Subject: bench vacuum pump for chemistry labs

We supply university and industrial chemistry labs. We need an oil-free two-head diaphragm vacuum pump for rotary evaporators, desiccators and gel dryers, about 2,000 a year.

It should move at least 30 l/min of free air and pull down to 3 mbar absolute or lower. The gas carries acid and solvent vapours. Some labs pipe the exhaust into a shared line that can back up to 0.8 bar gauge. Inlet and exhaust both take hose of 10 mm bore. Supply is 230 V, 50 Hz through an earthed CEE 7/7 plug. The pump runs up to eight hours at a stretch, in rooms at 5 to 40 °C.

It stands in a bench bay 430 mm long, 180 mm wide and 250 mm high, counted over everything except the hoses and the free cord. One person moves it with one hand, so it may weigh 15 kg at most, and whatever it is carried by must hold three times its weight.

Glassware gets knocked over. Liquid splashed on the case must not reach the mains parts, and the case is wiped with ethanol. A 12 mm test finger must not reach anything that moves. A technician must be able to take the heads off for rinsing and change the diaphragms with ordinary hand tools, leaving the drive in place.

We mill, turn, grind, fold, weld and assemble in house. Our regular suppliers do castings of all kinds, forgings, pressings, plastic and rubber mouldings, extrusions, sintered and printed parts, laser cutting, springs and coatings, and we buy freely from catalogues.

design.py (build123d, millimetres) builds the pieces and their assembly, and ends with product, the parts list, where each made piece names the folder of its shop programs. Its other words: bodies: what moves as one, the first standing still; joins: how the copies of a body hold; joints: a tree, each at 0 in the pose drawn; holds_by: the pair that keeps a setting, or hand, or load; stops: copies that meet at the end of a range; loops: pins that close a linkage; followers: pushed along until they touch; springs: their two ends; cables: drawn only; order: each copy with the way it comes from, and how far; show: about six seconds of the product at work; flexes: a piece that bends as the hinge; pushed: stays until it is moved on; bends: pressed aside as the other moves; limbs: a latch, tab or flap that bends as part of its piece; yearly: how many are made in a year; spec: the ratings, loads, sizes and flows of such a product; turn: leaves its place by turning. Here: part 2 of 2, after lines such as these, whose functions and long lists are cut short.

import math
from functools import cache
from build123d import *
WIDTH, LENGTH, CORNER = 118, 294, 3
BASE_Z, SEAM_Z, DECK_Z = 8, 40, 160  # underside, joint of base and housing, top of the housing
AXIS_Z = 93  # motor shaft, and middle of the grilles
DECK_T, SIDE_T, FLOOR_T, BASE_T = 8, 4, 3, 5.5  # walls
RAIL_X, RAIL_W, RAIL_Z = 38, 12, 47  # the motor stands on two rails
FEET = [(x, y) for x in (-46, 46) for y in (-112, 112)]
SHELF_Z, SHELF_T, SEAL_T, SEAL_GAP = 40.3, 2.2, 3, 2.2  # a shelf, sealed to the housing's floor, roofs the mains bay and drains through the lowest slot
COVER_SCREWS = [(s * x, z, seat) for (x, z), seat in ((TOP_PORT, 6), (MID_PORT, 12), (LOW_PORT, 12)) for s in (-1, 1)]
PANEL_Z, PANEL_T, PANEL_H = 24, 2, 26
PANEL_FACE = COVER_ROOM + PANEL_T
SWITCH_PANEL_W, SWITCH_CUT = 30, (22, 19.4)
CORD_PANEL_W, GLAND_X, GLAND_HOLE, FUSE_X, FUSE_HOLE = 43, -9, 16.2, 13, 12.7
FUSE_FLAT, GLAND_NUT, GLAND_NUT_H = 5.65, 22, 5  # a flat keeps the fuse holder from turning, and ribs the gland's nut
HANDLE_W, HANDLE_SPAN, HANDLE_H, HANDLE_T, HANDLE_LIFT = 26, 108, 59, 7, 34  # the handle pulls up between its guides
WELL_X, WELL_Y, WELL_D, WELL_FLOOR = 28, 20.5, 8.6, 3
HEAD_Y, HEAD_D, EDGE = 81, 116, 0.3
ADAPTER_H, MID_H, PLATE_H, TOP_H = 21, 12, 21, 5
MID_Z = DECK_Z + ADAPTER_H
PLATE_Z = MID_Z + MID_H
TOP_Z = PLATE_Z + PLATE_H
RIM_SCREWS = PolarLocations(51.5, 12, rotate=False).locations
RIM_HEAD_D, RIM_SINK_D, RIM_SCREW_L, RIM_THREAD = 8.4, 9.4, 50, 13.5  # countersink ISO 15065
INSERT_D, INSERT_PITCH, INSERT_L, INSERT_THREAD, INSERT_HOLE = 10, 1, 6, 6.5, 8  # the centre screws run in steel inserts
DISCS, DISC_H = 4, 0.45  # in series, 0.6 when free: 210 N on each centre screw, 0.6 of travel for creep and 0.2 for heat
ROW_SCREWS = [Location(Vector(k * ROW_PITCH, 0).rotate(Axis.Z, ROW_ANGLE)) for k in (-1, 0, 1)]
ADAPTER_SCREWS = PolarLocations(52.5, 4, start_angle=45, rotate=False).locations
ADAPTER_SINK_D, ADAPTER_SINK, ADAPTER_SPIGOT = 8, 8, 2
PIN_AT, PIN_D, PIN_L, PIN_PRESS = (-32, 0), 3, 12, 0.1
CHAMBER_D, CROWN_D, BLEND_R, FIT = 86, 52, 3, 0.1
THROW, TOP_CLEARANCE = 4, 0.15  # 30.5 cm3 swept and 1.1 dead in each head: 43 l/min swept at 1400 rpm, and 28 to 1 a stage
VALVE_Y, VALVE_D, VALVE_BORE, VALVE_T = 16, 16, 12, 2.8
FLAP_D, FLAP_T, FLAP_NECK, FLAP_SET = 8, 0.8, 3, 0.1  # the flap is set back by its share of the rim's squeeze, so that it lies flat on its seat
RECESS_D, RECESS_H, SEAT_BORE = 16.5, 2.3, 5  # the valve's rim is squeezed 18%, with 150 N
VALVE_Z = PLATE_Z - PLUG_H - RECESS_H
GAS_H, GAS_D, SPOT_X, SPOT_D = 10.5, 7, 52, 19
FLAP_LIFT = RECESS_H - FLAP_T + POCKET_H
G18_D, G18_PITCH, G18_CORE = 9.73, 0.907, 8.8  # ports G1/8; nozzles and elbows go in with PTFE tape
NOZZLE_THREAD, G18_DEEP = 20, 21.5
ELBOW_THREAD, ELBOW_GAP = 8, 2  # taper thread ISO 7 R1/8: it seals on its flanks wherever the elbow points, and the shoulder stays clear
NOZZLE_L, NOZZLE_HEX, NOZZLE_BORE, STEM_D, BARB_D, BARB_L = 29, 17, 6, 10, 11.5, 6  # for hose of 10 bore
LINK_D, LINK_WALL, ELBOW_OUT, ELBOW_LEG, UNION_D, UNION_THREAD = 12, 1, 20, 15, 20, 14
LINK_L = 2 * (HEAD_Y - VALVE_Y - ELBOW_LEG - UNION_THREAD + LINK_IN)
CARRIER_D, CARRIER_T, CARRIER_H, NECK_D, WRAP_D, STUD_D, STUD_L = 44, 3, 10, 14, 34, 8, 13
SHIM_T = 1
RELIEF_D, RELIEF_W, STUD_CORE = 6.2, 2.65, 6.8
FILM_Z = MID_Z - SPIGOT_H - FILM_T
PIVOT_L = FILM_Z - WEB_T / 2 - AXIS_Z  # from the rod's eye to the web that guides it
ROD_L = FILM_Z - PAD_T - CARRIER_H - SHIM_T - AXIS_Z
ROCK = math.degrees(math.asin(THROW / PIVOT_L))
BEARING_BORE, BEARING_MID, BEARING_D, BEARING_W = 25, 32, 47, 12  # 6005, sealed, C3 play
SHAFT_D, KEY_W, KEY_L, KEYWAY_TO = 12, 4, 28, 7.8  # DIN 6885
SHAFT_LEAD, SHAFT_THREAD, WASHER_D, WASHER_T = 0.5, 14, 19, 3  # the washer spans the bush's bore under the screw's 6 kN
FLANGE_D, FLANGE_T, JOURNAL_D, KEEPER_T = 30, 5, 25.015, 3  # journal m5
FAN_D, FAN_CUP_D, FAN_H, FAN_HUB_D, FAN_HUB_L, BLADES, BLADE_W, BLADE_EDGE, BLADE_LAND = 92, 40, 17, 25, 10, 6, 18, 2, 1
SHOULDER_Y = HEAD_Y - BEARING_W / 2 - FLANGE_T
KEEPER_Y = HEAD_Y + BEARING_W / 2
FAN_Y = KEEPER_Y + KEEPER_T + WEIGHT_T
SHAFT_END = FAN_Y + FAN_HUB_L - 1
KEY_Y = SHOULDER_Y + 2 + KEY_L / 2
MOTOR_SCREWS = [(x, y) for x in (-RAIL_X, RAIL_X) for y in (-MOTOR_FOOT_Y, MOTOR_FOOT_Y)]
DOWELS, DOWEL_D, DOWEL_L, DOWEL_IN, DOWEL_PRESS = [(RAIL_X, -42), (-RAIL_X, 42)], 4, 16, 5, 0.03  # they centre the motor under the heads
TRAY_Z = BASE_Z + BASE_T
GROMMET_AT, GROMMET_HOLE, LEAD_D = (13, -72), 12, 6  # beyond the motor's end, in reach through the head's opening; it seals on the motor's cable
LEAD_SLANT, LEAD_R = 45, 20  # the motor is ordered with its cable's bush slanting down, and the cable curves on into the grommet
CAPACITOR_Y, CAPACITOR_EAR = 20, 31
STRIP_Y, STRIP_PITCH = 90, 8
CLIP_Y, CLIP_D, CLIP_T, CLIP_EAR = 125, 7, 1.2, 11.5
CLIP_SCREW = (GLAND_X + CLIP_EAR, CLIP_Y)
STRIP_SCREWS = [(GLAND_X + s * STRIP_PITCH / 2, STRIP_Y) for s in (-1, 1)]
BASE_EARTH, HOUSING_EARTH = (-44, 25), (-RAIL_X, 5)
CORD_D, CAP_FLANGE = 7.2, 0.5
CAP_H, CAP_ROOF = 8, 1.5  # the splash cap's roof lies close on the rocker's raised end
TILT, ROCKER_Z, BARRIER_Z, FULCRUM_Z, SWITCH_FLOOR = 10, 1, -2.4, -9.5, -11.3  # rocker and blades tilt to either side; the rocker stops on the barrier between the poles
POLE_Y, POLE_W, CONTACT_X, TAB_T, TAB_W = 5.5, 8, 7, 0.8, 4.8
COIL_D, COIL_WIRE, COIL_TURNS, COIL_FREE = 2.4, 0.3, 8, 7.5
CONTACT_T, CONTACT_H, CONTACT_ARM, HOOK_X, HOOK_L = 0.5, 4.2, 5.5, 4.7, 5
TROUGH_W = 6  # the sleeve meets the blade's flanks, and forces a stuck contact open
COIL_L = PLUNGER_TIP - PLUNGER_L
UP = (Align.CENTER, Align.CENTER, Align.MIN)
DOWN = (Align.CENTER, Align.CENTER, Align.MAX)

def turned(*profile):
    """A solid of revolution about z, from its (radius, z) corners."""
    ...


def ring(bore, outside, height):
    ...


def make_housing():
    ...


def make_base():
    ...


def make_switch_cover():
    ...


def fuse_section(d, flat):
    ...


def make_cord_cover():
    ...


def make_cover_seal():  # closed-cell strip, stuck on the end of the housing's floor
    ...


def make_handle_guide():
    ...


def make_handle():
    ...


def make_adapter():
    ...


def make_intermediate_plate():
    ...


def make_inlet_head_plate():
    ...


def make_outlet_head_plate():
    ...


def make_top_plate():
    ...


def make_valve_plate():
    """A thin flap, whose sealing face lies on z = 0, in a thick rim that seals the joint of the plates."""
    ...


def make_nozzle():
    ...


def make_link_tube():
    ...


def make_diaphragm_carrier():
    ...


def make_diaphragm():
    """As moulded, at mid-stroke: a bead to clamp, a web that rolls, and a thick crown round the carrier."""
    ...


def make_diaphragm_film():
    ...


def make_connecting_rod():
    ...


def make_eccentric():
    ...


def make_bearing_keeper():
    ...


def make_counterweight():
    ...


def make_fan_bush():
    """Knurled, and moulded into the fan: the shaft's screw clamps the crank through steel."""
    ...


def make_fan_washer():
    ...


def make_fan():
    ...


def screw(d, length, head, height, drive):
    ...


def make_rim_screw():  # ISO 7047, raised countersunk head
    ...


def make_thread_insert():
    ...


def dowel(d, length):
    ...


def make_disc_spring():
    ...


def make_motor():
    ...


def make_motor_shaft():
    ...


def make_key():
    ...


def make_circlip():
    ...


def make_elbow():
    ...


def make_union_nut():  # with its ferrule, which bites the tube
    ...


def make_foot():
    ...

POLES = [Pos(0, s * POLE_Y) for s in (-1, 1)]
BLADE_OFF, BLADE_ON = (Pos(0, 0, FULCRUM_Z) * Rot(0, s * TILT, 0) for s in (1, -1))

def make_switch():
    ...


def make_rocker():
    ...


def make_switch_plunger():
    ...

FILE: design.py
def make_contact_blade():
    """A trough for the plunger, with its fulcrum at the origin, and an arm that carries the contact."""
    flank, low, high = (TROUGH_W + CONTACT_T) / 2, CONTACT_T / 2, CONTACT_H - CONTACT_T / 2
    with BuildPart() as blade:
        with BuildSketch(Plane.XZ):
            with BuildLine():
                FilletPolyline((-flank, CONTACT_H), (-flank, low), (flank, low), (flank, high), (CONTACT_ARM, high), radius=1.5 * CONTACT_T)
            trace(line_width=CONTACT_T)
        extrude(amount=POLE_W / 2 - FIT, both=True)
        with GridLocations(1, POLE_W, 1, 2):
            Box(TAB_T + 3 * FIT, 2 * (TAB_T + FIT), CONTACT_T, align=UP, mode=Mode.SUBTRACT)
    return blade.part


def make_switch_cap():  # its flange lies under the switch's rim
    with BuildPart() as cap:
        with BuildSketch():
            RectangleRounded(PANEL_H - 0.5, SWITCH_PANEL_W - 1, 4)
        extrude(amount=CAP_H, taper=4)
        fillet(cap.edges().group_by(Axis.Z)[-1], 2)
        with BuildSketch(Plane.XY.offset(CAP_FLANGE)):
            RectangleRounded(PANEL_H - 3, SWITCH_PANEL_W - 3.5, 2.5)
        extrude(amount=CAP_H - CAP_FLANGE - CAP_ROOF, taper=4, mode=Mode.SUBTRACT)
        Box(*SWITCH_CUT[::-1], 2, mode=Mode.SUBTRACT)
    return cap.part


def nut(flats, height, bore):
    with BuildPart() as part:
        with BuildSketch():
            RegularPolygon(flats / 2, 6, major_radius=False, rotation=30)
            Circle(bore / 2, mode=Mode.SUBTRACT)
        extrude(amount=height)
    return part.part


def make_gland():
    with BuildPart() as gland:
        add(nut(19, 14, CORD_D))
        add(turned((CORD_D / 2, -8), (8, -8), (8, 16), (5.5, 18), (5, 50), (CORD_D / 2, 50)))
        for k in range(7):  # bend guard
            with Locations((0, 0, 19 + 4.5 * k)):
                add(ring(CORD_D, 15 - k / 2, 2.5))
    return gland.part


def make_fuse_holder():
    with BuildPart() as holder:
        add(turned((0, -32), (5, -32), (5, 0), (7.5, 0), (7.5, 2.5), (5, 2.5), (5, 6), (0, 6)))
        extrude(fuse_section(12.5, FUSE_FLAT), amount=-10)
        with Locations((0, 0, 6)):
            Box(8, 1.2, 3, mode=Mode.SUBTRACT)
        with Locations((0, -3, -32), (0, 3, -32)):
            Box(4.8, 0.8, 7, align=DOWN)
    return holder.part


def make_capacitor():
    with BuildPart() as capacitor:
        Box(37, 50, 25, align=UP)
        fillet(capacitor.edges().filter_by(Axis.X), 1)
        with BuildSketch():
            with Locations((0, -CAPACITOR_EAR)):
                RectangleRounded(12, 14, 3)
                Circle(2.15, mode=Mode.SUBTRACT)
        extrude(amount=2.5)
        with Locations((20, -12.5, 12.5), (20, 12.5, 12.5)):
            Cylinder(0.9, 4, rotation=(0, 90, 0))
    return capacitor.part


def make_terminal_strip():
    with BuildPart() as strip:
        Box(21, 5.1, 2.5, align=UP)
        with GridLocations(STRIP_PITCH, 1, 3, 1):
            Box(7, 16.5, 6.4, align=UP)
            with Locations((0, -4.2), (0, 4.2)):
                Cylinder(3, 13, align=UP)
            with Locations((0, -4.2, 13), (0, 4.2, 13)):
                Hole(2.25, 3)
            with Locations((0, 0, 3.4)):
                Cylinder(2.2, 17, rotation=(90, 0, 0), mode=Mode.SUBTRACT)
        with GridLocations(STRIP_PITCH, 1, 2, 1):
            Hole(1.35)
    return strip.part


def make_terminal_tubes():
    with BuildPart() as tubes:
        with Locations((0, 0, 3.4)), GridLocations(STRIP_PITCH, 1, 3, 1):
            Cylinder(2.2, 12.5, rotation=(90, 0, 0))
            Cylinder(1.4, 12.5, rotation=(90, 0, 0), mode=Mode.SUBTRACT)
    return tubes.part


def make_ring_terminal():
    with BuildPart() as terminal:
        add(ring(4.3, 8, 0.75))
        with Locations((0, 5.5)):
            Box(2.8, 5, 0.75, align=UP)
        with Locations((0, 12, 1.65)):
            Cylinder(1.65, 10, rotation=(90, 0, 0))
    return terminal.part


def make_cord_clip():
    with BuildPart() as clip:
        with BuildSketch(Plane.XZ):
            Rectangle(CLIP_EAR + 5, 2 * CLIP_T, align=(Align.MIN, Align.MIN))
            with Locations((0, CLIP_D / 2 + CLIP_T)):
                Circle(CLIP_D / 2 + CLIP_T)
                Circle(CLIP_D / 2, mode=Mode.SUBTRACT)
        extrude(amount=5, both=True)
        with Locations((CLIP_EAR, 0)):
            Hole(2.2)
    return clip.part


def make_grommet():
    return turned((LEAD_D / 2, -2), (8, -2), (8, 0), (GROMMET_HOLE / 2, 0), (GROMMET_HOLE / 2, FLOOR_T), (6.8, FLOOR_T), (5.5, FLOOR_T + 2), (LEAD_D / 2, FLOOR_T + 2))


def make_plug():  # CEE 7/7
    with BuildPart() as plug:
        add(turned((0, 0), (18.4, 0), (18.4, 17.5), (19.75, 17.5), (19.75, 21.5), (9, 38), (6.5, 38), (5, 62), (0, 62)))
        with GridLocations(1, 19, 1, 2):
            Cylinder(2.4, 19, align=DOWN)
        with GridLocations(40, 1, 2, 1):
            Box(8, 9, 17.5, align=UP, mode=Mode.SUBTRACT)
    return plug.part


# Places. The drive at the switch end is the other one turned half round, so the throws are opposite.
ENDS = [Rot(0, 0, 180), Rot(0, 0, 0)]
HEADS = [Pos(0, -HEAD_Y, 0), Pos(0, HEAD_Y, 0)]
SHAFTS = [end * Pos(0, 0, AXIS_Z) * Rot(-90, 0, 0) for end in ENDS]
RODS = [end * Pos(THROW, HEAD_Y, AXIS_Z) * Rot(0, -ROCK, 0) for end in ENDS]
COVERS = [end * Pos(0, -LENGTH / 2, 0) * Rot(90, 0, 0) for end in ENDS[::-1]]
GAS_Z, PANEL_Y = PLATE_Z + GAS_H, LENGTH / 2 + PANEL_FACE
NOZZLES = [Plane((SPOT_X, s * (HEAD_Y + VALVE_Y), GAS_Z), x_dir=(0, 0, 1), z_dir=(1, 0, 0)).location for s in (-1, 1)]
ELBOWS = [Plane((-SPOT_X, s * (HEAD_Y - VALVE_Y), GAS_Z), x_dir=(0, -s, 0), z_dir=(-1, 0, 0)).location for s in (-1, 1)]
SWITCH = COVERS[0] * Pos(0, PANEL_Z, PANEL_FACE + CAP_FLANGE) * Rot(0, 0, 90)
ROCKER_OFF = SWITCH * Pos(0, 0, ROCKER_Z) * Rot(0, -TILT, 0)
PLUNGERS = [ROCKER_OFF * at * Pos(0, 0, -COIL_L) for at in POLES]
GLAND, FUSE = (COVERS[1] * Pos(-x, PANEL_Z, PANEL_FACE) for x in (GLAND_X, FUSE_X))
FLIP = Rot(0, 180, 0)
SEATS = {"inlet": Pos(0, -VALVE_Y, VALVE_Z + RECESS_H) * Rot(180, 0, 0), "outlet": Pos(0, VALVE_Y, VALVE_Z)}
EARTHS = [Pos(*BASE_EARTH, TRAY_Z), Pos(*HOUSING_EARTH, SEAM_Z) * FLIP]
PLUG = Pos(-170, 240, 19.75) * Rot(0, 90, 0)

if __name__ == "__main__":
    guide, adapter, intermediate, top_plate, valve, nozzle = make_handle_guide(), make_adapter(), make_intermediate_plate(), make_top_plate(), make_valve_plate(), make_nozzle()
    eccentric, keeper, weight, fan, rod = make_eccentric(), make_bearing_keeper(), make_counterweight(), make_fan(), make_connecting_rod()
    carrier, diaphragm, film = make_diaphragm_carrier(), make_diaphragm(), make_diaphragm_film()
    bush, washer, circlip, seal, insert = make_fan_bush(), make_fan_washer(), make_circlip(), make_cover_seal(), make_thread_insert()
    key, elbow, union_nut, foot, rim_screw, spring, terminal = make_key(), make_elbow(), make_union_nut(), make_foot(), make_rim_screw(), make_disc_spring(), make_ring_terminal()
    inner, outer = ring(BEARING_BORE, BEARING_MID, BEARING_W), ring(BEARING_MID + FIT, BEARING_D, BEARING_W)
    shim, lock, star = ring(STUD_D, NECK_D, SHIM_T), ring(5.3, 10, 0.6), ring(4.3, 8, 0.5)
    pin, motor_pin = dowel(PIN_D, PIN_L), dowel(DOWEL_D, DOWEL_L)
    cover_screw, row_screw, guide_screw, foot_screw = screw(4.2, 25, 8, 3.5, "cross"), screw(4, 35, 8, 3.1, "cross"), screw(4, 10, 8, 3.1, "cross"), screw(4, 8, 8, 3.1, "cross")
    short_screw, strip_screw = screw(4, 6, 8, 3.1, "cross"), screw(2.5, 10, 5, 2.1, "cross")
    motor_screw, adapter_screw = screw(5, 16, 8.5, 5, "hex"), screw(4, 20, 7, 4, "hex")
    plunger, coil, blade = make_switch_plunger(), ring(COIL_D - 2 * COIL_WIRE, COIL_D, COIL_L), make_contact_blade()
    rows = [head * at * Pos(0, 0, TOP_Z + TOP_H) for head in HEADS for at in ROW_SCREWS]
    assembly = Compound(children=[
        make_housing(),  # Housing-1
        make_base(),  # Base-1
        COVERS[0] * make_switch_cover(),  # Switch cover-1
        COVERS[1] * make_cord_cover(),  # Cord cover-1
        *[at * Pos(0, SEAM_Z + FLOOR_T / 2, SEAL_T / 2) * seal for at in COVERS],  # Cover seal
        *[at * Pos(x, y, seat) * cover_screw for at in COVERS for x, y, seat in COVER_SCREWS],  # Cover screw
        *[Pos(x, y, BASE_Z) * foot for x, y in FEET],  # Foot
        *[Pos(x, y, BASE_Z - 2.8) * FLIP * foot_screw for x, y in FEET],  # Foot screw
        Pos(0, 0, DECK_Z) * make_handle(),  # Handle-1
        *[end * Pos(0, 0, DECK_Z) * guide for end in ENDS],  # Handle guide
        *[end * Pos(x, WELL_Y, DECK_Z + WELL_FLOOR) * guide_screw for end in ENDS for x in (-WELL_X, WELL_X)],  # Guide screw
        Pos(0, 0, AXIS_Z) * make_motor(),  # Motor-1
        Pos(0, 0, AXIS_Z) * make_motor_shaft(),  # Motor shaft-1
        *[Pos(x, y, RAIL_Z + DOWEL_IN - DOWEL_L) * motor_pin for x, y in DOWELS],  # Motor dowel
        *[Pos(x, y, SEAM_Z) * FLIP * lock for x, y in MOTOR_SCREWS],  # Motor washer
        *[Pos(x, y, SEAM_Z - 0.6) * FLIP * motor_screw for x, y in MOTOR_SCREWS],  # Motor screw
        *[at * Pos(SHAFT_D / 2 - 2.5, 0, KEY_Y) * key for at in SHAFTS],  # Key
        *[at * Pos(0, 0, SHOULDER_Y) * eccentric for at in SHAFTS],  # Eccentric
        *[at * Pos(THROW, 0, KEEPER_Y - BEARING_W) * inner for at in SHAFTS],  # Bearing inner ring
        *[at * Pos(THROW, 0, KEEPER_Y - BEARING_W) * outer for at in SHAFTS],  # Bearing outer ring
        *[at * Pos(0, 0, KEEPER_Y) * keeper for at in SHAFTS],  # Bearing keeper
        *[at * Pos(0, 0, KEEPER_Y + KEEPER_T) * weight for at in SHAFTS],  # Counterweight
        *[at * Pos(0, 0, FAN_Y) * bush for at in SHAFTS],  # Fan bush
        *[at * Pos(0, 0, FAN_Y) * fan for at in SHAFTS],  # Fan
        *[at * Pos(0, 0, FAN_Y + FAN_HUB_L) * washer for at in SHAFTS],  # Fan washer
        *[at * Pos(0, 0, FAN_Y + FAN_HUB_L + WASHER_T) * lock for at in SHAFTS],  # Lock washer
        *[at * Pos(0, 0, FAN_Y + FAN_HUB_L + WASHER_T + 0.6) * motor_screw for at in SHAFTS],  # Fan screw
        *[at * rod for at in RODS],  # Connecting rod
        *[at * Pos(0, -BEARING_W / 2, 0) * Rot(90, 0, 0) * circlip for at in RODS],  # Circlip
        *[at * Pos(0, 0, ROD_L) * shim for at in RODS],  # Shim
        *[at * Pos(0, 0, ROD_L + SHIM_T) * carrier for at in RODS],  # Diaphragm carrier
        *[head * Pos(0, 0, FILM_Z) * diaphragm for head in HEADS],  # Diaphragm
        *[head * Pos(0, 0, FILM_Z) * film for head in HEADS],  # Diaphragm film
        *[head * Pos(0, 0, DECK_Z) * adapter for head in HEADS],  # Adapter
        *[head * at * Pos(0, 0, MID_Z - ADAPTER_SINK) * adapter_screw for head in HEADS for at in ADAPTER_SCREWS],  # Adapter screw
        *[head * Pos(0, 0, MID_Z) * intermediate for head in HEADS],  # Intermediate plate
        *[head * Pos(*PIN_AT, PLATE_Z - PIN_L / 2) * pin for head in HEADS],  # Guide pin
        *[head * at * Pos(0, 0, PLATE_Z) * insert for head in HEADS for at in ROW_SCREWS],  # Thread insert
        *[head * at * valve for head in HEADS for at in SEATS.values()],  # Valve plate
        HEADS[0] * Pos(0, 0, PLATE_Z) * make_inlet_head_plate(),  # Inlet head plate-1
        HEADS[1] * Pos(0, 0, PLATE_Z) * make_outlet_head_plate(),  # Outlet head plate-1
        *[head * Pos(0, 0, TOP_Z) * top_plate for head in HEADS],  # Top plate
        *[head * at * Pos(0, 0, TOP_Z + TOP_H) * rim_screw for head in HEADS for at in RIM_SCREWS],  # Rim screw
        *[at * Pos(0, 0, (k + k % 2) * DISC_H) * Rot(0, 180 * k, 0) * spring for at in rows for k in range(DISCS)],  # Disc spring
        *[at * Pos(0, 0, DISCS * DISC_H) * row_screw for at in rows],  # Centre screw
        *[at * nozzle for at in NOZZLES],  # Nozzle
        *[at * elbow for at in ELBOWS],  # Elbow
        *[at * Pos(ELBOW_LEG, 0, ELBOW_OUT) * Rot(0, 90, 0) * union_nut for at in ELBOWS],  # Union nut
        Pos(-SPOT_X - ELBOW_OUT, LINK_L / 2, GAS_Z) * Rot(90, 0, 0) * make_link_tube(),  # Link tube-1
        SWITCH * make_switch(),  # Switch-1
        ROCKER_OFF * make_rocker(),  # Rocker-1
        *[at * coil for at in PLUNGERS],  # Switch spring
        *[at * plunger for at in PLUNGERS],  # Switch plunger
        *[SWITCH * at * BLADE_OFF * blade for at in POLES],  # Contact blade
        SWITCH * Pos(0, 0, -CAP_FLANGE) * make_switch_cap(),  # Switch cap-1
        GLAND * make_gland(),  # Cable gland-1
        GLAND * Pos(0, 0, -PANEL_T) * FLIP * Rot(0, 0, 30) * nut(GLAND_NUT, GLAND_NUT_H, 16),  # Gland nut-1
        FUSE * make_fuse_holder(),  # Fuse holder-1
        FUSE * Pos(0, 0, -PANEL_T) * FLIP * nut(15, 3, 12.5),  # Fuse holder nut-1
        Pos(0, CAPACITOR_Y, TRAY_Z) * make_capacitor(),  # Capacitor-1
        Pos(0, CAPACITOR_Y - CAPACITOR_EAR, TRAY_Z + 2.5) * foot_screw,  # Capacitor screw-1
        Pos(GLAND_X, CLIP_Y, TRAY_Z) * make_cord_clip(),  # Cord clip-1
        Pos(*CLIP_SCREW, TRAY_Z + 2 * CLIP_T) * ring(4.3, 9, 0.8),  # Clip washer-1
        Pos(*CLIP_SCREW, TRAY_Z + 2 * CLIP_T + 0.8) * foot_screw,  # Clip screw-1
        Pos(GLAND_X, STRIP_Y, TRAY_Z) * make_terminal_strip(),  # Terminal strip-1
        Pos(GLAND_X, STRIP_Y, TRAY_Z) * make_terminal_tubes(),  # Terminal tubes-1
        *[Pos(x, y, TRAY_Z + 6.4) * strip_screw for x, y in STRIP_SCREWS],  # Strip screw
        *[at * star for at in EARTHS],  # Toothed washer
        *[at * Pos(0, 0, 0.5) * terminal for at in EARTHS],  # Earth terminal
        *[at * Pos(0, 0, 1.25) * short_screw for at in EARTHS],  # Earth screw
        Pos(*GROMMET_AT, SEAM_Z) * make_grommet(),  # Grommet-1
        PLUG * make_plug(),  # Mains plug-1
    ])


def copies(name, last, first=1):
    return [f"{name}-{k}" for k in range(first, last + 1)]


def made(name, material, finish, **more):
    return {name: {"folder": name.lower().replace(" ", "_"), "material": material, "finish": finish, **more}}


def bought(name, what, material=None, finish=None, grams=None, **more):
    return {name: {"bought": what, **{k: v for k, v in dict(material=material, finish=finish, grams=grams).items() if v}, **more}}


def thread(male, d, pitch, start, end):
    return {"male": male, "d": d, "pitch": pitch, "from": list(start), "to": list(end)}


def put(names, way, travel):
    return {"put": [names] if isinstance(names, str) else names, "from": list(way), "travel": travel}


def wire(colour, *points, d=2):
    ways = [Vector(points[min(k + 1, len(points) - 1)]) - Vector(points[max(k - 1, 0)]) for k in range(len(points))]
    return {"d": d, "finish": f"{colour} plastic", "through": [["frame", list(p), list(w.normalized())] for p, w in zip(points, ways)]}


def motor_lead():
    bend = [["frame", [GX, GY + LEAD_R * (1 - math.cos(a)), SEAM_Z + FLOOR_T + LEAD_R * math.sin(a)], [0, -math.sin(a), -math.cos(a)]] for a in map(math.radians, (LEAD_SLANT, LEAD_SLANT / 2, 0))]
    return {"d": LEAD_D, "finish": "black plastic", "through": [*bend, ["frame", list(LEAD_END), list(BELOW)]]}


def gas_threads(inlet):
    return [thread(False, G18_D, G18_PITCH, (s * SPOT_X, y, GAS_H), (s * (SPOT_X - G18_DEEP), y, GAS_H)) for s, y in ((inlet, -VALVE_Y), (-inlet, VALVE_Y))]


def flaps(*lifted):
    return {name: angle * (name in lifted) for name, (at, angle) in VALVES.items()}


ABOVE, BELOW = (0, 0, 1), (0, 0, -1)


def drive_steps(n, s):
    out, slant = (0, s, 0), (-s * math.sin(math.radians(ROCK)), 0, math.cos(math.radians(ROCK)))
    return [{"group": f"rod {n}", "steps": [{"put": [f"Connecting rod-{n}"]}, put([f"Bearing inner ring-{n}", f"Bearing outer ring-{n}"], (0, -s, 0), 25), put(f"Circlip-{n}", (0, -s, 0), 10), put(f"Eccentric-{n}", (0, -s, 0), 30)]},
            {"put": [f"@rod {n}"], "path": [[0, s * (SHAFT_END - SHOULDER_Y + 0.5), 0], [0, 0, -15], [0, s * 60, 0]]},
            {"group": f"fan {n}", "steps": [{"put": [f"Fan bush-{n}"]}, put(f"Fan-{n}", out, 20)]},
            *[put(name, out, 80) for name in (f"Bearing keeper-{n}", f"Counterweight-{n}", f"@fan {n}", f"Fan washer-{n}", f"Lock washer-{n}", f"Fan screw-{n}")],
            put(f"Adapter-{n}", ABOVE, 30), put(copies("Adapter screw", 4 * n, 4 * n - 3), ABOVE, 35), put(f"Shim-{n}", slant, 30),
            {"group": f"diaphragm {n}", "steps": [{"put": [f"Diaphragm carrier-{n}"]}, put(f"Diaphragm-{n}", ABOVE, 20), put(f"Diaphragm film-{n}", ABOVE, 10)]},
            put(f"@diaphragm {n}", slant, 40)]


def head_steps(n, s, plate):
    springs = copies("Disc spring", 3 * DISCS * n, 3 * DISCS * (n - 1) + 1)
    return {"group": f"head {n}", "steps": [
        {"put": [f"Intermediate plate-{n}"]}, put([f"Guide pin-{n}", *copies("Thread insert", 3 * n, 3 * n - 2), *copies("Valve plate", 2 * n, 2 * n - 1)], ABOVE, 15), put(plate, ABOVE, 20), put(f"Top plate-{n}", ABOVE, 10),
        *[put(springs[k::DISCS], ABOVE, 10) for k in range(DISCS)], put(copies("Centre screw", 3 * n, 3 * n - 2), ABOVE, 45),
        put(f"Nozzle-{n}", (1, 0, 0), 20), put(f"Elbow-{n}", (-1, 0, 0), 20), put(f"Union nut-{n}", (0, -s, 0), 20)]}


SIDES = ((1, -1), (2, 1))
VALVES = {f"{way} valve {n}": ((Pos(-FLAP_D / 2 - 0.2, s * HEAD_Y) * seat).position, math.floor(math.degrees(FLAP_LIFT / (FLAP_D + 0.2))))  # hinge, and the angle at which the tip nears the pocket's floor
          for n, s in SIDES for way, seat in SEATS.items()}
MOTOR = "built-in capacitor induction motor 230 V 50 Hz 245 W, 1400 rpm, IP44, with thermal switch, two shaft ends"
ROCKER = "green lit rocker switch 21 x 24, cut-out 19.2 x 22, 2-pole, 6 A, 230 V, 3 N"
UNION = "compression elbow union, taper thread R1/8, for tube 12, PVDF"
CORD_GLAND = "cable gland M16 x 1.5 with bend guard, cable 4.5 to 10 mm, nylon"
FUSE_HOLDER = "panel fuse holder for a D hole, with fuse 5 x 20, T 3.15 A 250 V"
STRIP = "terminal strip, 3 poles, 2.5 mm2, 450 V, 24 A"
BLACK, WHITE, SILVER = "#101c24 plastic", "#eef3f4 plastic", "#d2dde2 anodised aluminium"
POLE_Z, TAB_Y = TRAY_Z + 3.4, 20 - PANEL_Y - CAP_FLANGE
CLIP_Z = TRAY_Z + CLIP_T + CLIP_D / 2
LIVE_X, EARTH_X, CORD_END = GLAND_X + STRIP_PITCH, GLAND_X - STRIP_PITCH, (GLAND_X, CLIP_Y - 8, CLIP_Z)
GX, GY = GROMMET_AT
LEAD_END = (GX, GY, SEAM_Z - 6)
MOUTHS = [[SPOT_X + NOZZLE_L - 2, s * (HEAD_Y + VALVE_Y), GAS_Z] for n, s in SIDES]
GRIP, HANDLE_TRAVEL = [0, 0, DECK_Z + HANDLE_H - HANDLE_T / 2], HANDLE_LIFT + 0.4
CLICK = [(0, 0), (1, 3.4), (8, 4.2), (12, 2.2), (2 * TILT, 3.2)]  # degrees of the rocker, and the finger's force on switch and splash cap together

product = {
    "name": "Two-head diaphragm laboratory vacuum pump",
    "yearly": 2000,
    "pieces": {
        **made("Housing", "aluminium 6063-T6", "#eefbfd paint"),
        **made("Base", "aluminium 6063-T6", "#eefbfd paint"),
        **made("Switch cover", "PC-ABS V0", BLACK),
        **made("Cord cover", "PC-ABS V0", BLACK),
        **made("Cover seal", "foam", "black rubber"),
        **made("Handle", "PA6-GF30", "#45d5ea plastic"),
        **made("Handle guide", "PA6-GF30", BLACK),
        **made("Eccentric", "free-cutting steel 11SMnPb30", "blackened steel"),
        **made("Bearing keeper", "mild steel S235", "zinc steel"),
        **made("Counterweight", "mild steel S235", "zinc steel"),
        **made("Fan bush", "free-cutting steel 11SMnPb30", "blackened steel"),
        **made("Fan washer", "mild steel S235", "zinc steel"),
        **made("Fan", "PA6-GF30", BLACK),
        **made("Connecting rod", "aluminium A380", "aluminium", threads=[thread(False, STUD_D, 1.25, (0, 0, ROD_L), (0, 0, ROD_L - STUD_L - 2))]),
        **made("Diaphragm carrier", "free-cutting steel 11SMnPb30", "phosphated steel", threads=[thread(True, STUD_D, 1.25, (0, 0, -RELIEF_W), (0, 0, -STUD_L))]),
        **made("Diaphragm", "rubber CR", "black rubber"),
        **made("Diaphragm film", "PTFE", WHITE, flexible=True, grade="skived film, sodium-etched on one side"),
        **made("Adapter", "aluminium 6061-T6", SILVER),
        **made("Intermediate plate", "PTFE", WHITE),
        **made("Valve plate", "rubber FKM", "black rubber", grade="FFKM, 75 Shore A"),
        **made("Inlet head plate", "PTFE", WHITE, threads=gas_threads(1)),
        **made("Outlet head plate", "PTFE", WHITE, threads=gas_threads(-1)),
        **made("Top plate", "aluminium 6061-T6", SILVER),
        **made("Nozzle", "PVDF", "#e2e9f2 plastic", threads=[thread(True, G18_D, G18_PITCH, (0, 0, 0), (0, 0, -NOZZLE_THREAD))]),
        **made("Link tube", "FEP", "#e2e9f2 plastic", flexible=True),
        **bought("Cover screw", "TAPPING 4.2x25", finish="blackened steel"),
        **bought("Foot", "rubber foot 20 x 8 with moulded-in washer, screw hole M4, 9 kg", "rubber", "black rubber", 3),
        **bought("Foot screw", "ISO7045 M4x8"),
        **bought("Guide screw", "ISO7045 M4x10"),
        **bought("Motor", MOTOR, "steel", "grey paint", 5500, threads=[thread(False, 5, 0.8, (x, y, RAIL_Z - AXIS_Z), (x, y, RAIL_Z - AXIS_Z + 12)) for x, y in MOTOR_SCREWS]),
        **bought("Motor shaft", MOTOR, "steel C45", "steel", 300, threads=[thread(False, 5, 0.8, (0, s * SHAFT_END, 0), (0, s * (SHAFT_END - SHAFT_THREAD), 0)) for s in (-1, 1)]),
        **bought("Motor dowel", "ISO2338 4x16"),
        **bought("Motor washer", "toothed lock washer DIN 6798 A 5.3", "spring steel", "zinc steel", 0.25),
        **bought("Motor screw", "ISO4762 M5x16"),
        **bought("Key", "parallel key DIN6885 A 4 x 4 x 28, steel C45", "steel C45", "steel", 3.4),
        **bought("Bearing inner ring", "BEARING 6005", grade="2RS C3"),
        **bought("Bearing outer ring", "BEARING 6005", grade="2RS C3"),
        **bought("Circlip", "bore circlip DIN 472 47 x 1.75, groove 49.5 x 1.85", "spring steel", "blackened steel", 6.5, flexible=True),
        **bought("Lock washer", "toothed lock washer DIN 6798 A 5.3", "spring steel", "zinc steel", 0.25),
        **bought("Fan screw", "ISO4762 M5x16"),
        **bought("Shim", "shim ring 8 x 14 x 1, steel, DIN 988", "steel", "steel", 0.8),
        **bought("Adapter screw", "ISO4762 M4x20"),
        **bought("Guide pin", "ISO2338 3x12", finish="stainless steel"),
        **bought("Rim screw", "raised countersunk screw ISO 7047 M4 x 50, cross recess, stainless A2", "stainless steel 304", "stainless steel", 5, threads=[thread(True, 4, 0.7, (0, 0, 2 - RIM_SINK_D / 2), (0, 0, -RIM_SCREW_L))]),
        **bought("Thread insert", "slotted threaded insert, M4 inside, M10 x 1 outside, 6 long, stainless", "stainless steel 303", "stainless steel", 3,
                 threads=[thread(True, INSERT_D, INSERT_PITCH, (0, 0, 0), (0, 0, -INSERT_L)), thread(False, 4, 0.7, (0, 0, 0), (0, 0, -INSERT_L))]),
        **bought("Disc spring", "disc spring DIN 2093 A, 8 x 4.2 x 0.4, 210 N", "stainless spring steel 301", "stainless steel", 0.11, flexible=True),
        **bought("Centre screw", "ISO7045 M4x35", finish="stainless steel"),
        **bought("Elbow", UNION, "PVDF", WHITE, 18, threads=[thread(True, G18_D, G18_PITCH, (0, 0, ELBOW_GAP), (0, 0, -ELBOW_THREAD)) | {"taper": "1:16"},
                                                             thread(True, 16, 1.5, (ELBOW_LEG, 0, ELBOW_OUT), (ELBOW_LEG + UNION_THREAD, 0, ELBOW_OUT))]),
        **bought("Union nut", UNION, "PVDF", WHITE, 7, threads=[thread(False, 16, 1.5, (0, 0, 0.5), (0, 0, UNION_THREAD))]),
        **bought("Switch", ROCKER, "pa66", "black plastic", 5.2),
        **bought("Rocker", ROCKER, "pc", "#6fd62c plastic", 1.8),
        **bought("Switch spring", f"compression spring, wire {COIL_WIRE}, outer {COIL_D}, free length {COIL_FREE}, {COIL_TURNS} active coils, 1.1 N/mm, supplied in the switch", "spring steel", "steel", 0.04),
        **bought("Switch plunger", ROCKER, "acetal (POM)", "white plastic", 0.03),
        **bought("Contact blade", ROCKER, "brass", "silver", 0.5),
        **bought("Switch cap", "splash cap for rocker switch 21 x 24, 80 Shore A, 3 N", "silicone", "clear", 2, flexible=True),
        **bought("Cable gland", CORD_GLAND, "pa6", "black plastic", 9, threads=[thread(True, 16, 1.5, (0, 0, 0), (0, 0, -8))]),
        **bought("Gland nut", CORD_GLAND, "pa6", "black plastic", 1.3, threads=[thread(False, 16, 1.5, (0, 0, 0), (0, 0, GLAND_NUT_H))]),
        **bought("Fuse holder", FUSE_HOLDER, "pa66", "black plastic", 7, threads=[thread(True, 12.5, 1, (0, 0, 0), (0, 0, -10))]),
        **bought("Fuse holder nut", FUSE_HOLDER, "pa66", "black plastic", 0.5, threads=[thread(False, 12.5, 1, (0, 0, 0), (0, 0, 3))]),
        **bought("Capacitor", "motor run capacitor 6 uF 450 V, 50 x 37 x 25, leads", "abs filled with film and resin", "black plastic", 60),
        **bought("Capacitor screw", "ISO7045 M4x8"),
        **bought("Cord clip", "nylon P-clip 7 mm, 10 wide, M4, black", "pa6", "black plastic", 0.7, flexible=True),
        **bought("Clip washer", "ISO7089 M4"),
        **bought("Clip screw", "ISO7045 M4x8"),
        **bought("Terminal strip", STRIP, "pa6", "white plastic", 2.6),
        **bought("Terminal tubes", STRIP, "brass", "brass", 2.9),
        **bought("Strip screw", "ISO7045 M2.5x10"),
        **bought("Toothed washer", "toothed lock washer DIN 6798 A 4.3", "spring steel", "zinc steel", 0.15),
        **bought("Earth terminal", "crimp ring terminal M4, 0.5-1.5 mm2", "copper, tinned", "tin", 0.6),
        **bought("Earth screw", "ISO7045 M4x6"),
        **bought("Grommet", "push-in sealing grommet IP67, hole 12, cable 5 to 7, panel 3", "rubber", "black rubber", 1, flexible=True),
        **bought("Mains plug", "moulded earthed mains plug CEE 7/7 on 2 m of cord 3 x 1 mm2", "pvc", "black plastic", 196),
    },
    "bodies": {
        "frame": ["Housing-1"],
        "crank": ["Motor shaft-1", *[c for name in ("Key", "Eccentric", "Bearing inner ring", "Bearing keeper", "Counterweight", "Fan bush", "Fan", "Fan washer", "Lock washer", "Fan screw") for c in copies(name, 2)]],
        **{f"rod {n}": [f"{name}-{n}" for name in ("Connecting rod", "Bearing outer ring", "Circlip", "Shim", "Diaphragm carrier")] for n, s in SIDES},
        "handle": ["Handle-1"],
        "rocker": ["Rocker-1", *copies("Switch spring", 2)],
        **{f"plunger {n}": [f"Switch plunger-{n}"] for n, s in SIDES},
        **{f"blade {n}": [f"Contact blade-{n}"] for n, s in SIDES},
    },
    "joins": [["Switch-1", "Switch cover-1", "snap"], *[[f"{name}-{n}", "Housing-1", how] for n, s in SIDES for name, how in (("Motor dowel", "press"), ("Cover seal", "glue"))],
              *[[f"{a}-{n}", f"{b}-{n}", how] for n, s in SIDES for a, b, how in (
        ("Bearing outer ring", "Connecting rod", "press"), ("Bearing inner ring", "Eccentric", "press"), ("Guide pin", "Intermediate plate", "press"),
        ("Fan", "Fan bush", "overmould"), ("Diaphragm", "Diaphragm carrier", "overmould"), ("Diaphragm", "Diaphragm film", "overmould"))],
              *[[nut, "Link tube-1", "clamp"] for nut in copies("Union nut", 2)]],
    "joints": [
        {"name": "motor", "type": "hinge", "on": "frame", "moves": "crank", "at": [0, 0, AXIS_Z], "axis": [0, 1, 0]},
        *[{"name": f"diaphragm {n}", "type": "turn-slide", "on": "frame", "moves": f"rod {n}", "at": [0, s * HEAD_Y, AXIS_Z + math.sqrt(PIVOT_L**2 - THROW**2)], "axis": [0, 0, 1], "about": [0, s, 0], "range": {"slide": [-THROW, THROW + 0.1], "turn": [0, 2 * ROCK]}, "flexes": f"Diaphragm-{n}"} for n, s in SIDES],
        {"name": "handle", "type": "slide", "on": "frame", "moves": "handle", "at": [0, 0, DECK_Z], "axis": [0, 0, 1], "range": [0, HANDLE_TRAVEL], "holds_by": "hand"},
        {"name": "switch", "type": "hinge", "on": "frame", "moves": "rocker", "at": list(ROCKER_OFF.position), "axis": [-1, 0, 0], "range": [0, 2 * TILT]},
        *[{"name": f"blade {n}", "type": "hinge", "on": "frame", "moves": f"blade {n}", "at": list((SWITCH * at * BLADE_OFF).position), "axis": [1, 0, 0], "range": [0, 2 * TILT]} for n, at in enumerate(POLES, 1)],
        *[{"name": f"plunger {n}", "type": "slide", "on": "rocker", "moves": f"plunger {n}", "at": list(at.position), "axis": list(at.z_axis.direction), "range": [-0.1, 1]} for n, at in enumerate(PLUNGERS, 1)],
    ],
    "followers": [*[{"joint": f"blade {n}", "between": [f"Contact blade-{n}", "Rocker-1"], "pushed": True} for n, s in SIDES],
                  *[{"joint": f"plunger {n}", "between": [f"Switch plunger-{n}", f"Contact blade-{n}"], "toward": -1} for n, s in SIDES]],
    "springs": [{"copy": f"Switch spring-{n}", "from": ["rocker", list((at * Pos(0, 0, COIL_L)).position)], "to": [f"plunger {n}", list(at.position)]} for n, at in enumerate(PLUNGERS, 1)],
    "loops": [{"between": [f"rod {n}", "crank"], "at": [s * THROW, s * HEAD_Y, AXIS_Z], "axis": [0, 1, 0]} for n, s in SIDES],
    "bends": [[f"Diaphragm film-{n}", f"Diaphragm carrier-{n}"] for n, s in SIDES],  # the carrier moves the film through the rubber
    "stops": [{"joint": "handle", "at": 0, "between": ["Handle-1", "Housing-1"]}, *[{"joint": "handle", "at": HANDLE_TRAVEL, "between": ["Handle-1", guide]} for guide in copies("Handle guide", 2)],
              *[{"joint": "switch", "at": end, "between": ["Rocker-1", "Switch-1"]} for end in (0, 2 * TILT)]],

    "limbs": [{"name": name, "of": f"Valve plate-{k}", "box": [[-FLAP_D / 2 - 0.2, -FLAP_D / 2 - 0.2, -1], [FLAP_D / 2 + 0.2, FLAP_D / 2 + 0.2, FLAP_T + 1]],
               "at": list(at), "axis": [0, 1 if k % 2 else -1, 0], "range": [0, angle]} for k, (name, (at, angle)) in enumerate(VALVES.items(), 1)],
    # The tabs take insulated receptacles; the leads to housing and switch have 150 of slack to be wired by, which isn't drawn
    "cables": [
        wire("black", (-108, 240, 19.75), (-90, 240, 19.75), (-45, 245, 20), (GLAND_X, 222, PANEL_Z), (GLAND_X, 214, PANEL_Z), (GLAND_X, 162, PANEL_Z), (GLAND_X, 154, PANEL_Z),
             (GLAND_X, CLIP_Y + 10, CLIP_Z), (GLAND_X, CLIP_Y + 5, CLIP_Z), CORD_END, d=CORD_D),
        *[wire(colour, CORD_END, (x, STRIP_Y + 18, POLE_Z + 1), (x, STRIP_Y + 10, POLE_Z), (x, STRIP_Y + 4, POLE_Z)) for colour, x in (("brown", LIVE_X), ("blue", GLAND_X), ("green-yellow", EARTH_X))],
        wire("brown", (LIVE_X, STRIP_Y - 4, POLE_Z), (LIVE_X, STRIP_Y - 14, POLE_Z), (FUSE_X - 3, STRIP_Y - 14, 19), (FUSE_X, 105, PANEL_Z - 3), (FUSE_X, PANEL_Y - 38, PANEL_Z - 3)),
        wire("brown", (FUSE_X, PANEL_Y - 38, PANEL_Z + 3), (FUSE_X, 105, PANEL_Z + 3), (40, 60, PANEL_Z), (44, -15, PANEL_Z), (35, -70, PANEL_Z), (5.5, -125, PANEL_Z), (5.5, TAB_Y - 1, PANEL_Z)),
        wire("blue", (GLAND_X, STRIP_Y - 4, POLE_Z), (GLAND_X, STRIP_Y - 14, POLE_Z), (-24, 57, PANEL_Z), (-24, 35, PANEL_Z), (-24, -35, PANEL_Z), (-5.5, -125, PANEL_Z), (-5.5, TAB_Y - 1, PANEL_Z)),
        *[wire("green-yellow", (EARTH_X, STRIP_Y - 4, POLE_Z), (EARTH_X, STRIP_Y - 14, POLE_Z + 1), (-27, 65, 22 + 3 * k), (x, y + 32, 20 + 8 * k), tuple((at * Pos(0, 16, 2.15)).position))
          for k, (at, (x, y)) in enumerate(zip(EARTHS, (BASE_EARTH, HOUSING_EARTH)))],
        motor_lead(),
        *[wire(colour, LEAD_END, (GX + s * 1.5, GY - 6, 29), (s * 5.5, -125, PANEL_Z + 7), (s * 5.5, TAB_Y - 1, PANEL_Z + 7)) for colour, s in (("brown", 1), ("blue", -1))],
        *[wire("black", LEAD_END, (GX + s * 1.5, GY + 8, 27), (32 + 2 * s, -13, 24), (32 + 2 * s, CAPACITOR_Y + s * 12.5 - 4, TRAY_Z + 12.5), (22, CAPACITOR_Y + s * 12.5, TRAY_Z + 12.5)) for s in (1, -1)],
    ],
    "order": [
        {"put": ["Housing-1"]},
        {"group": "motor", "steps": [{"put": ["Motor-1", "Motor shaft-1"]}, *[put(f"Key-{n}", (s, 0, 0), 10) for n, s in SIDES]]},
        put("@motor", (0, 1, 0), 260), put([*copies("Motor dowel", 2), "Grommet-1"], BELOW, 20), put(copies("Motor washer", 4), BELOW, 15), put(copies("Motor screw", 4), BELOW, 30),
        *drive_steps(1, -1), *drive_steps(2, 1),
        put("Handle-1", ABOVE, 30), put(copies("Handle guide", 2), ABOVE, 65), put(copies("Guide screw", 4), ABOVE, 70),
        {"group": "heads", "steps": [head_steps(1, -1, "Inlet head plate-1"), {"put": ["@head 1"]}, put("Link tube-1", (0, 1, 0), 40), head_steps(2, 1, "Outlet head plate-1"), put("@head 2", (0, 1, 0), 40)]},
        put("@heads", ABOVE, 50), put(copies("Rim screw", 24), ABOVE, 60),
        *[put(f"{name}-2", BELOW, 20) for name in ("Toothed washer", "Earth terminal", "Earth screw")],
        *[put(f"Cover seal-{n}", (0, s, 0), 10) for n, s in SIDES],
        {"group": "cord end", "steps": [{"put": ["Cord cover-1"]}, put("Fuse holder-1", (0, 1, 0), 45), put("Fuse holder nut-1", (0, -1, 0), 45), put("Gland nut-1", (0, -1, 0), 20), put("Cable gland-1", (0, 1, 0), 20)]},
        # The cord cover goes on the open base, where the cord is led in, clipped and wired
        {"group": "base", "steps": [{"put": ["Base-1"]}, put(copies("Foot", 4), BELOW, 10), put(copies("Foot screw", 4), BELOW, 20),
                                    put("@cord end", (0, 1, 0), 30), put(copies("Cover screw", 12, 11), (0, 1, 0), 45), put("Mains plug-1", ABOVE, 20),
                                    put(["Capacitor-1", "Cord clip-1", "Toothed washer-1"], ABOVE, 35), put(["Terminal strip-1", "Terminal tubes-1"], ABOVE, 35), put(["Clip washer-1", "Earth terminal-1"], ABOVE, 35),
                                    put(["Capacitor screw-1", "Clip screw-1", "Earth screw-1", *copies("Strip screw", 2)], ABOVE, 40)]},
        {"put": ["@base"], "path": [[0, 5, 0], [0, 0, -160]]}, put(copies("Cover screw", 10, 7), (0, 1, 0), 45),
        # The switch is bought whole; its inside goes together at its maker's
        {"group": "switch", "steps": [{"put": ["Rocker-1"]}, *[put(copies(name, 2), (0, 1, 0), 15) for name in ("Switch spring", "Switch plunger")],
                                      put(["Switch-1", *copies("Contact blade", 2)], (0, 1, 0), 20), put("Switch cap-1", (0, -1, 0), 10)]},
        {"group": "switch end", "steps": [{"put": ["Switch cover-1"]}, put("@switch", (0, -1, 0), 35)]},
        put("@switch end", (0, -1, 0), 20), put(copies("Cover screw", 6), (0, -1, 0), 45),
    ],
    "show": [{"move": {"handle": HANDLE_LIFT}, "seconds": 0.8}, {"move": {"handle": 0}, "seconds": 0.6}, {"move": {"switch": 20}, "seconds": 0.4},
             {"move": {"motor": 90, **flaps("outlet valve 1", "inlet valve 2")}, "seconds": 0.4, "steady": True},
             {"move": {"motor": 270, **flaps("inlet valve 1", "outlet valve 2")}, "seconds": 0.6, "steady": True},
             {"move": {"motor": 1440, **flaps()}, "seconds": 3, "steady": True}, {"move": {"switch": 0}, "seconds": 0.4}],
    "spec": {
        "size": [None, None, 223], "grams": 13400, "volts": 230, "watts": 245, "bar": 1, "range_c": [5, 40],
        "mates": [["Inlet head plate-1", "G1/8"], ["Outlet head plate-1", "G1/8"]],
        "wetted": ["Inlet head plate-1", "Outlet head plate-1", "Link tube-1", *copies("Valve plate", 4), *[c for name in ("Nozzle", "Intermediate plate", "Diaphragm film", "Elbow") for c in copies(name, 2)]],
        "meets": ["water", "ethanol", "acid", "solvents"],
        "flows": [{"of": "air", "bar": 1, "in": MOUTHS[0], "out": MOUTHS[1], "open": flaps(*VALVES), "shut": flaps()}],
        "work": [{"drive": "motor", "by": "motor", "out": "diaphragm 1.slide", "travel": 2 * THROW, "newtons": 210, "rated": 850}],  # mean load of both heads against 1 bar; the rotor's inertia carries the peaks of 400 N a rod
        "loads": [{"on": "Handle-1", "newtons": 131, "way": [0, 0, 1], "at": GRIP}, {"on": "Diaphragm carrier-1", "newtons": 400, "way": [0, 0, 1]},
                  {"on": "Nozzle-1", "newtons": 60, "way": [-1, 0, 0]}, {"in": "Outlet head plate-1", "bar": 1}],
        "acts": [
            {"act": "pull the handle up", "joint": "handle", "from": 0, "to": HANDLE_TRAVEL, "grip": "Handle-1", "at": GRIP, "hold": "Housing-1", "by": [["Handle-1", "Handle guide-1"]],
             "curve": [[0, 0.39], [HANDLE_TRAVEL, 0.39]], "source": "worked"},
            {"act": "lift", "mate": "bench", "grip": "Handle-1", "at": GRIP, "by": ["weight"], "curve": [[0, 0], [1, 131], [100, 131]], "source": "data sheet: 13.4 kg"},
            {"act": "hose on barb", "mate": "vacuum hose, bore 10", "grip": "Nozzle-1", "at": MOUTHS[0], "hold": "Housing-1", "by": ["the hose stretched over the barbs"],
             "curve": [[0, 0], [BARB_L, 30], [2 * BARB_L, 45], [16, 50]], "source": "worked"},
            # The finger reaches the rocker through the soft splash cap
            *[{"act": f"key press, {state}", "joint": "switch", "from": TILT - s * TILT, "to": TILT + s * TILT, "grip": "Rocker-1", "at": list((ROCKER_OFF * Pos(s * 6.7, 0, 3.5)).position), "hold": "Housing-1",
               "by": [*copies("Switch spring", 2), *[[f"Switch plunger-{n}", f"Contact blade-{n}"] for n in (1, 2)], ["Rocker-1", "Switch cap-1"]],
               "curve": [[TILT + s * (turn - TILT), force] for turn, force in CLICK], "source": "worked; the switch's data sheet gives 3 N without the cap"} for state, s in (("on", 1), ("off", -1))],
            {"act": "hose off barb", "mate": "vacuum hose, bore 10", "grip": "Nozzle-1", "at": MOUTHS[0], "hold": "Housing-1", "by": ["the barbs biting the hose"],
             "curve": [[0, 0], [2, 70], [2 * BARB_L, 35], [16, 0]], "source": "worked"},
        ],
    },
}
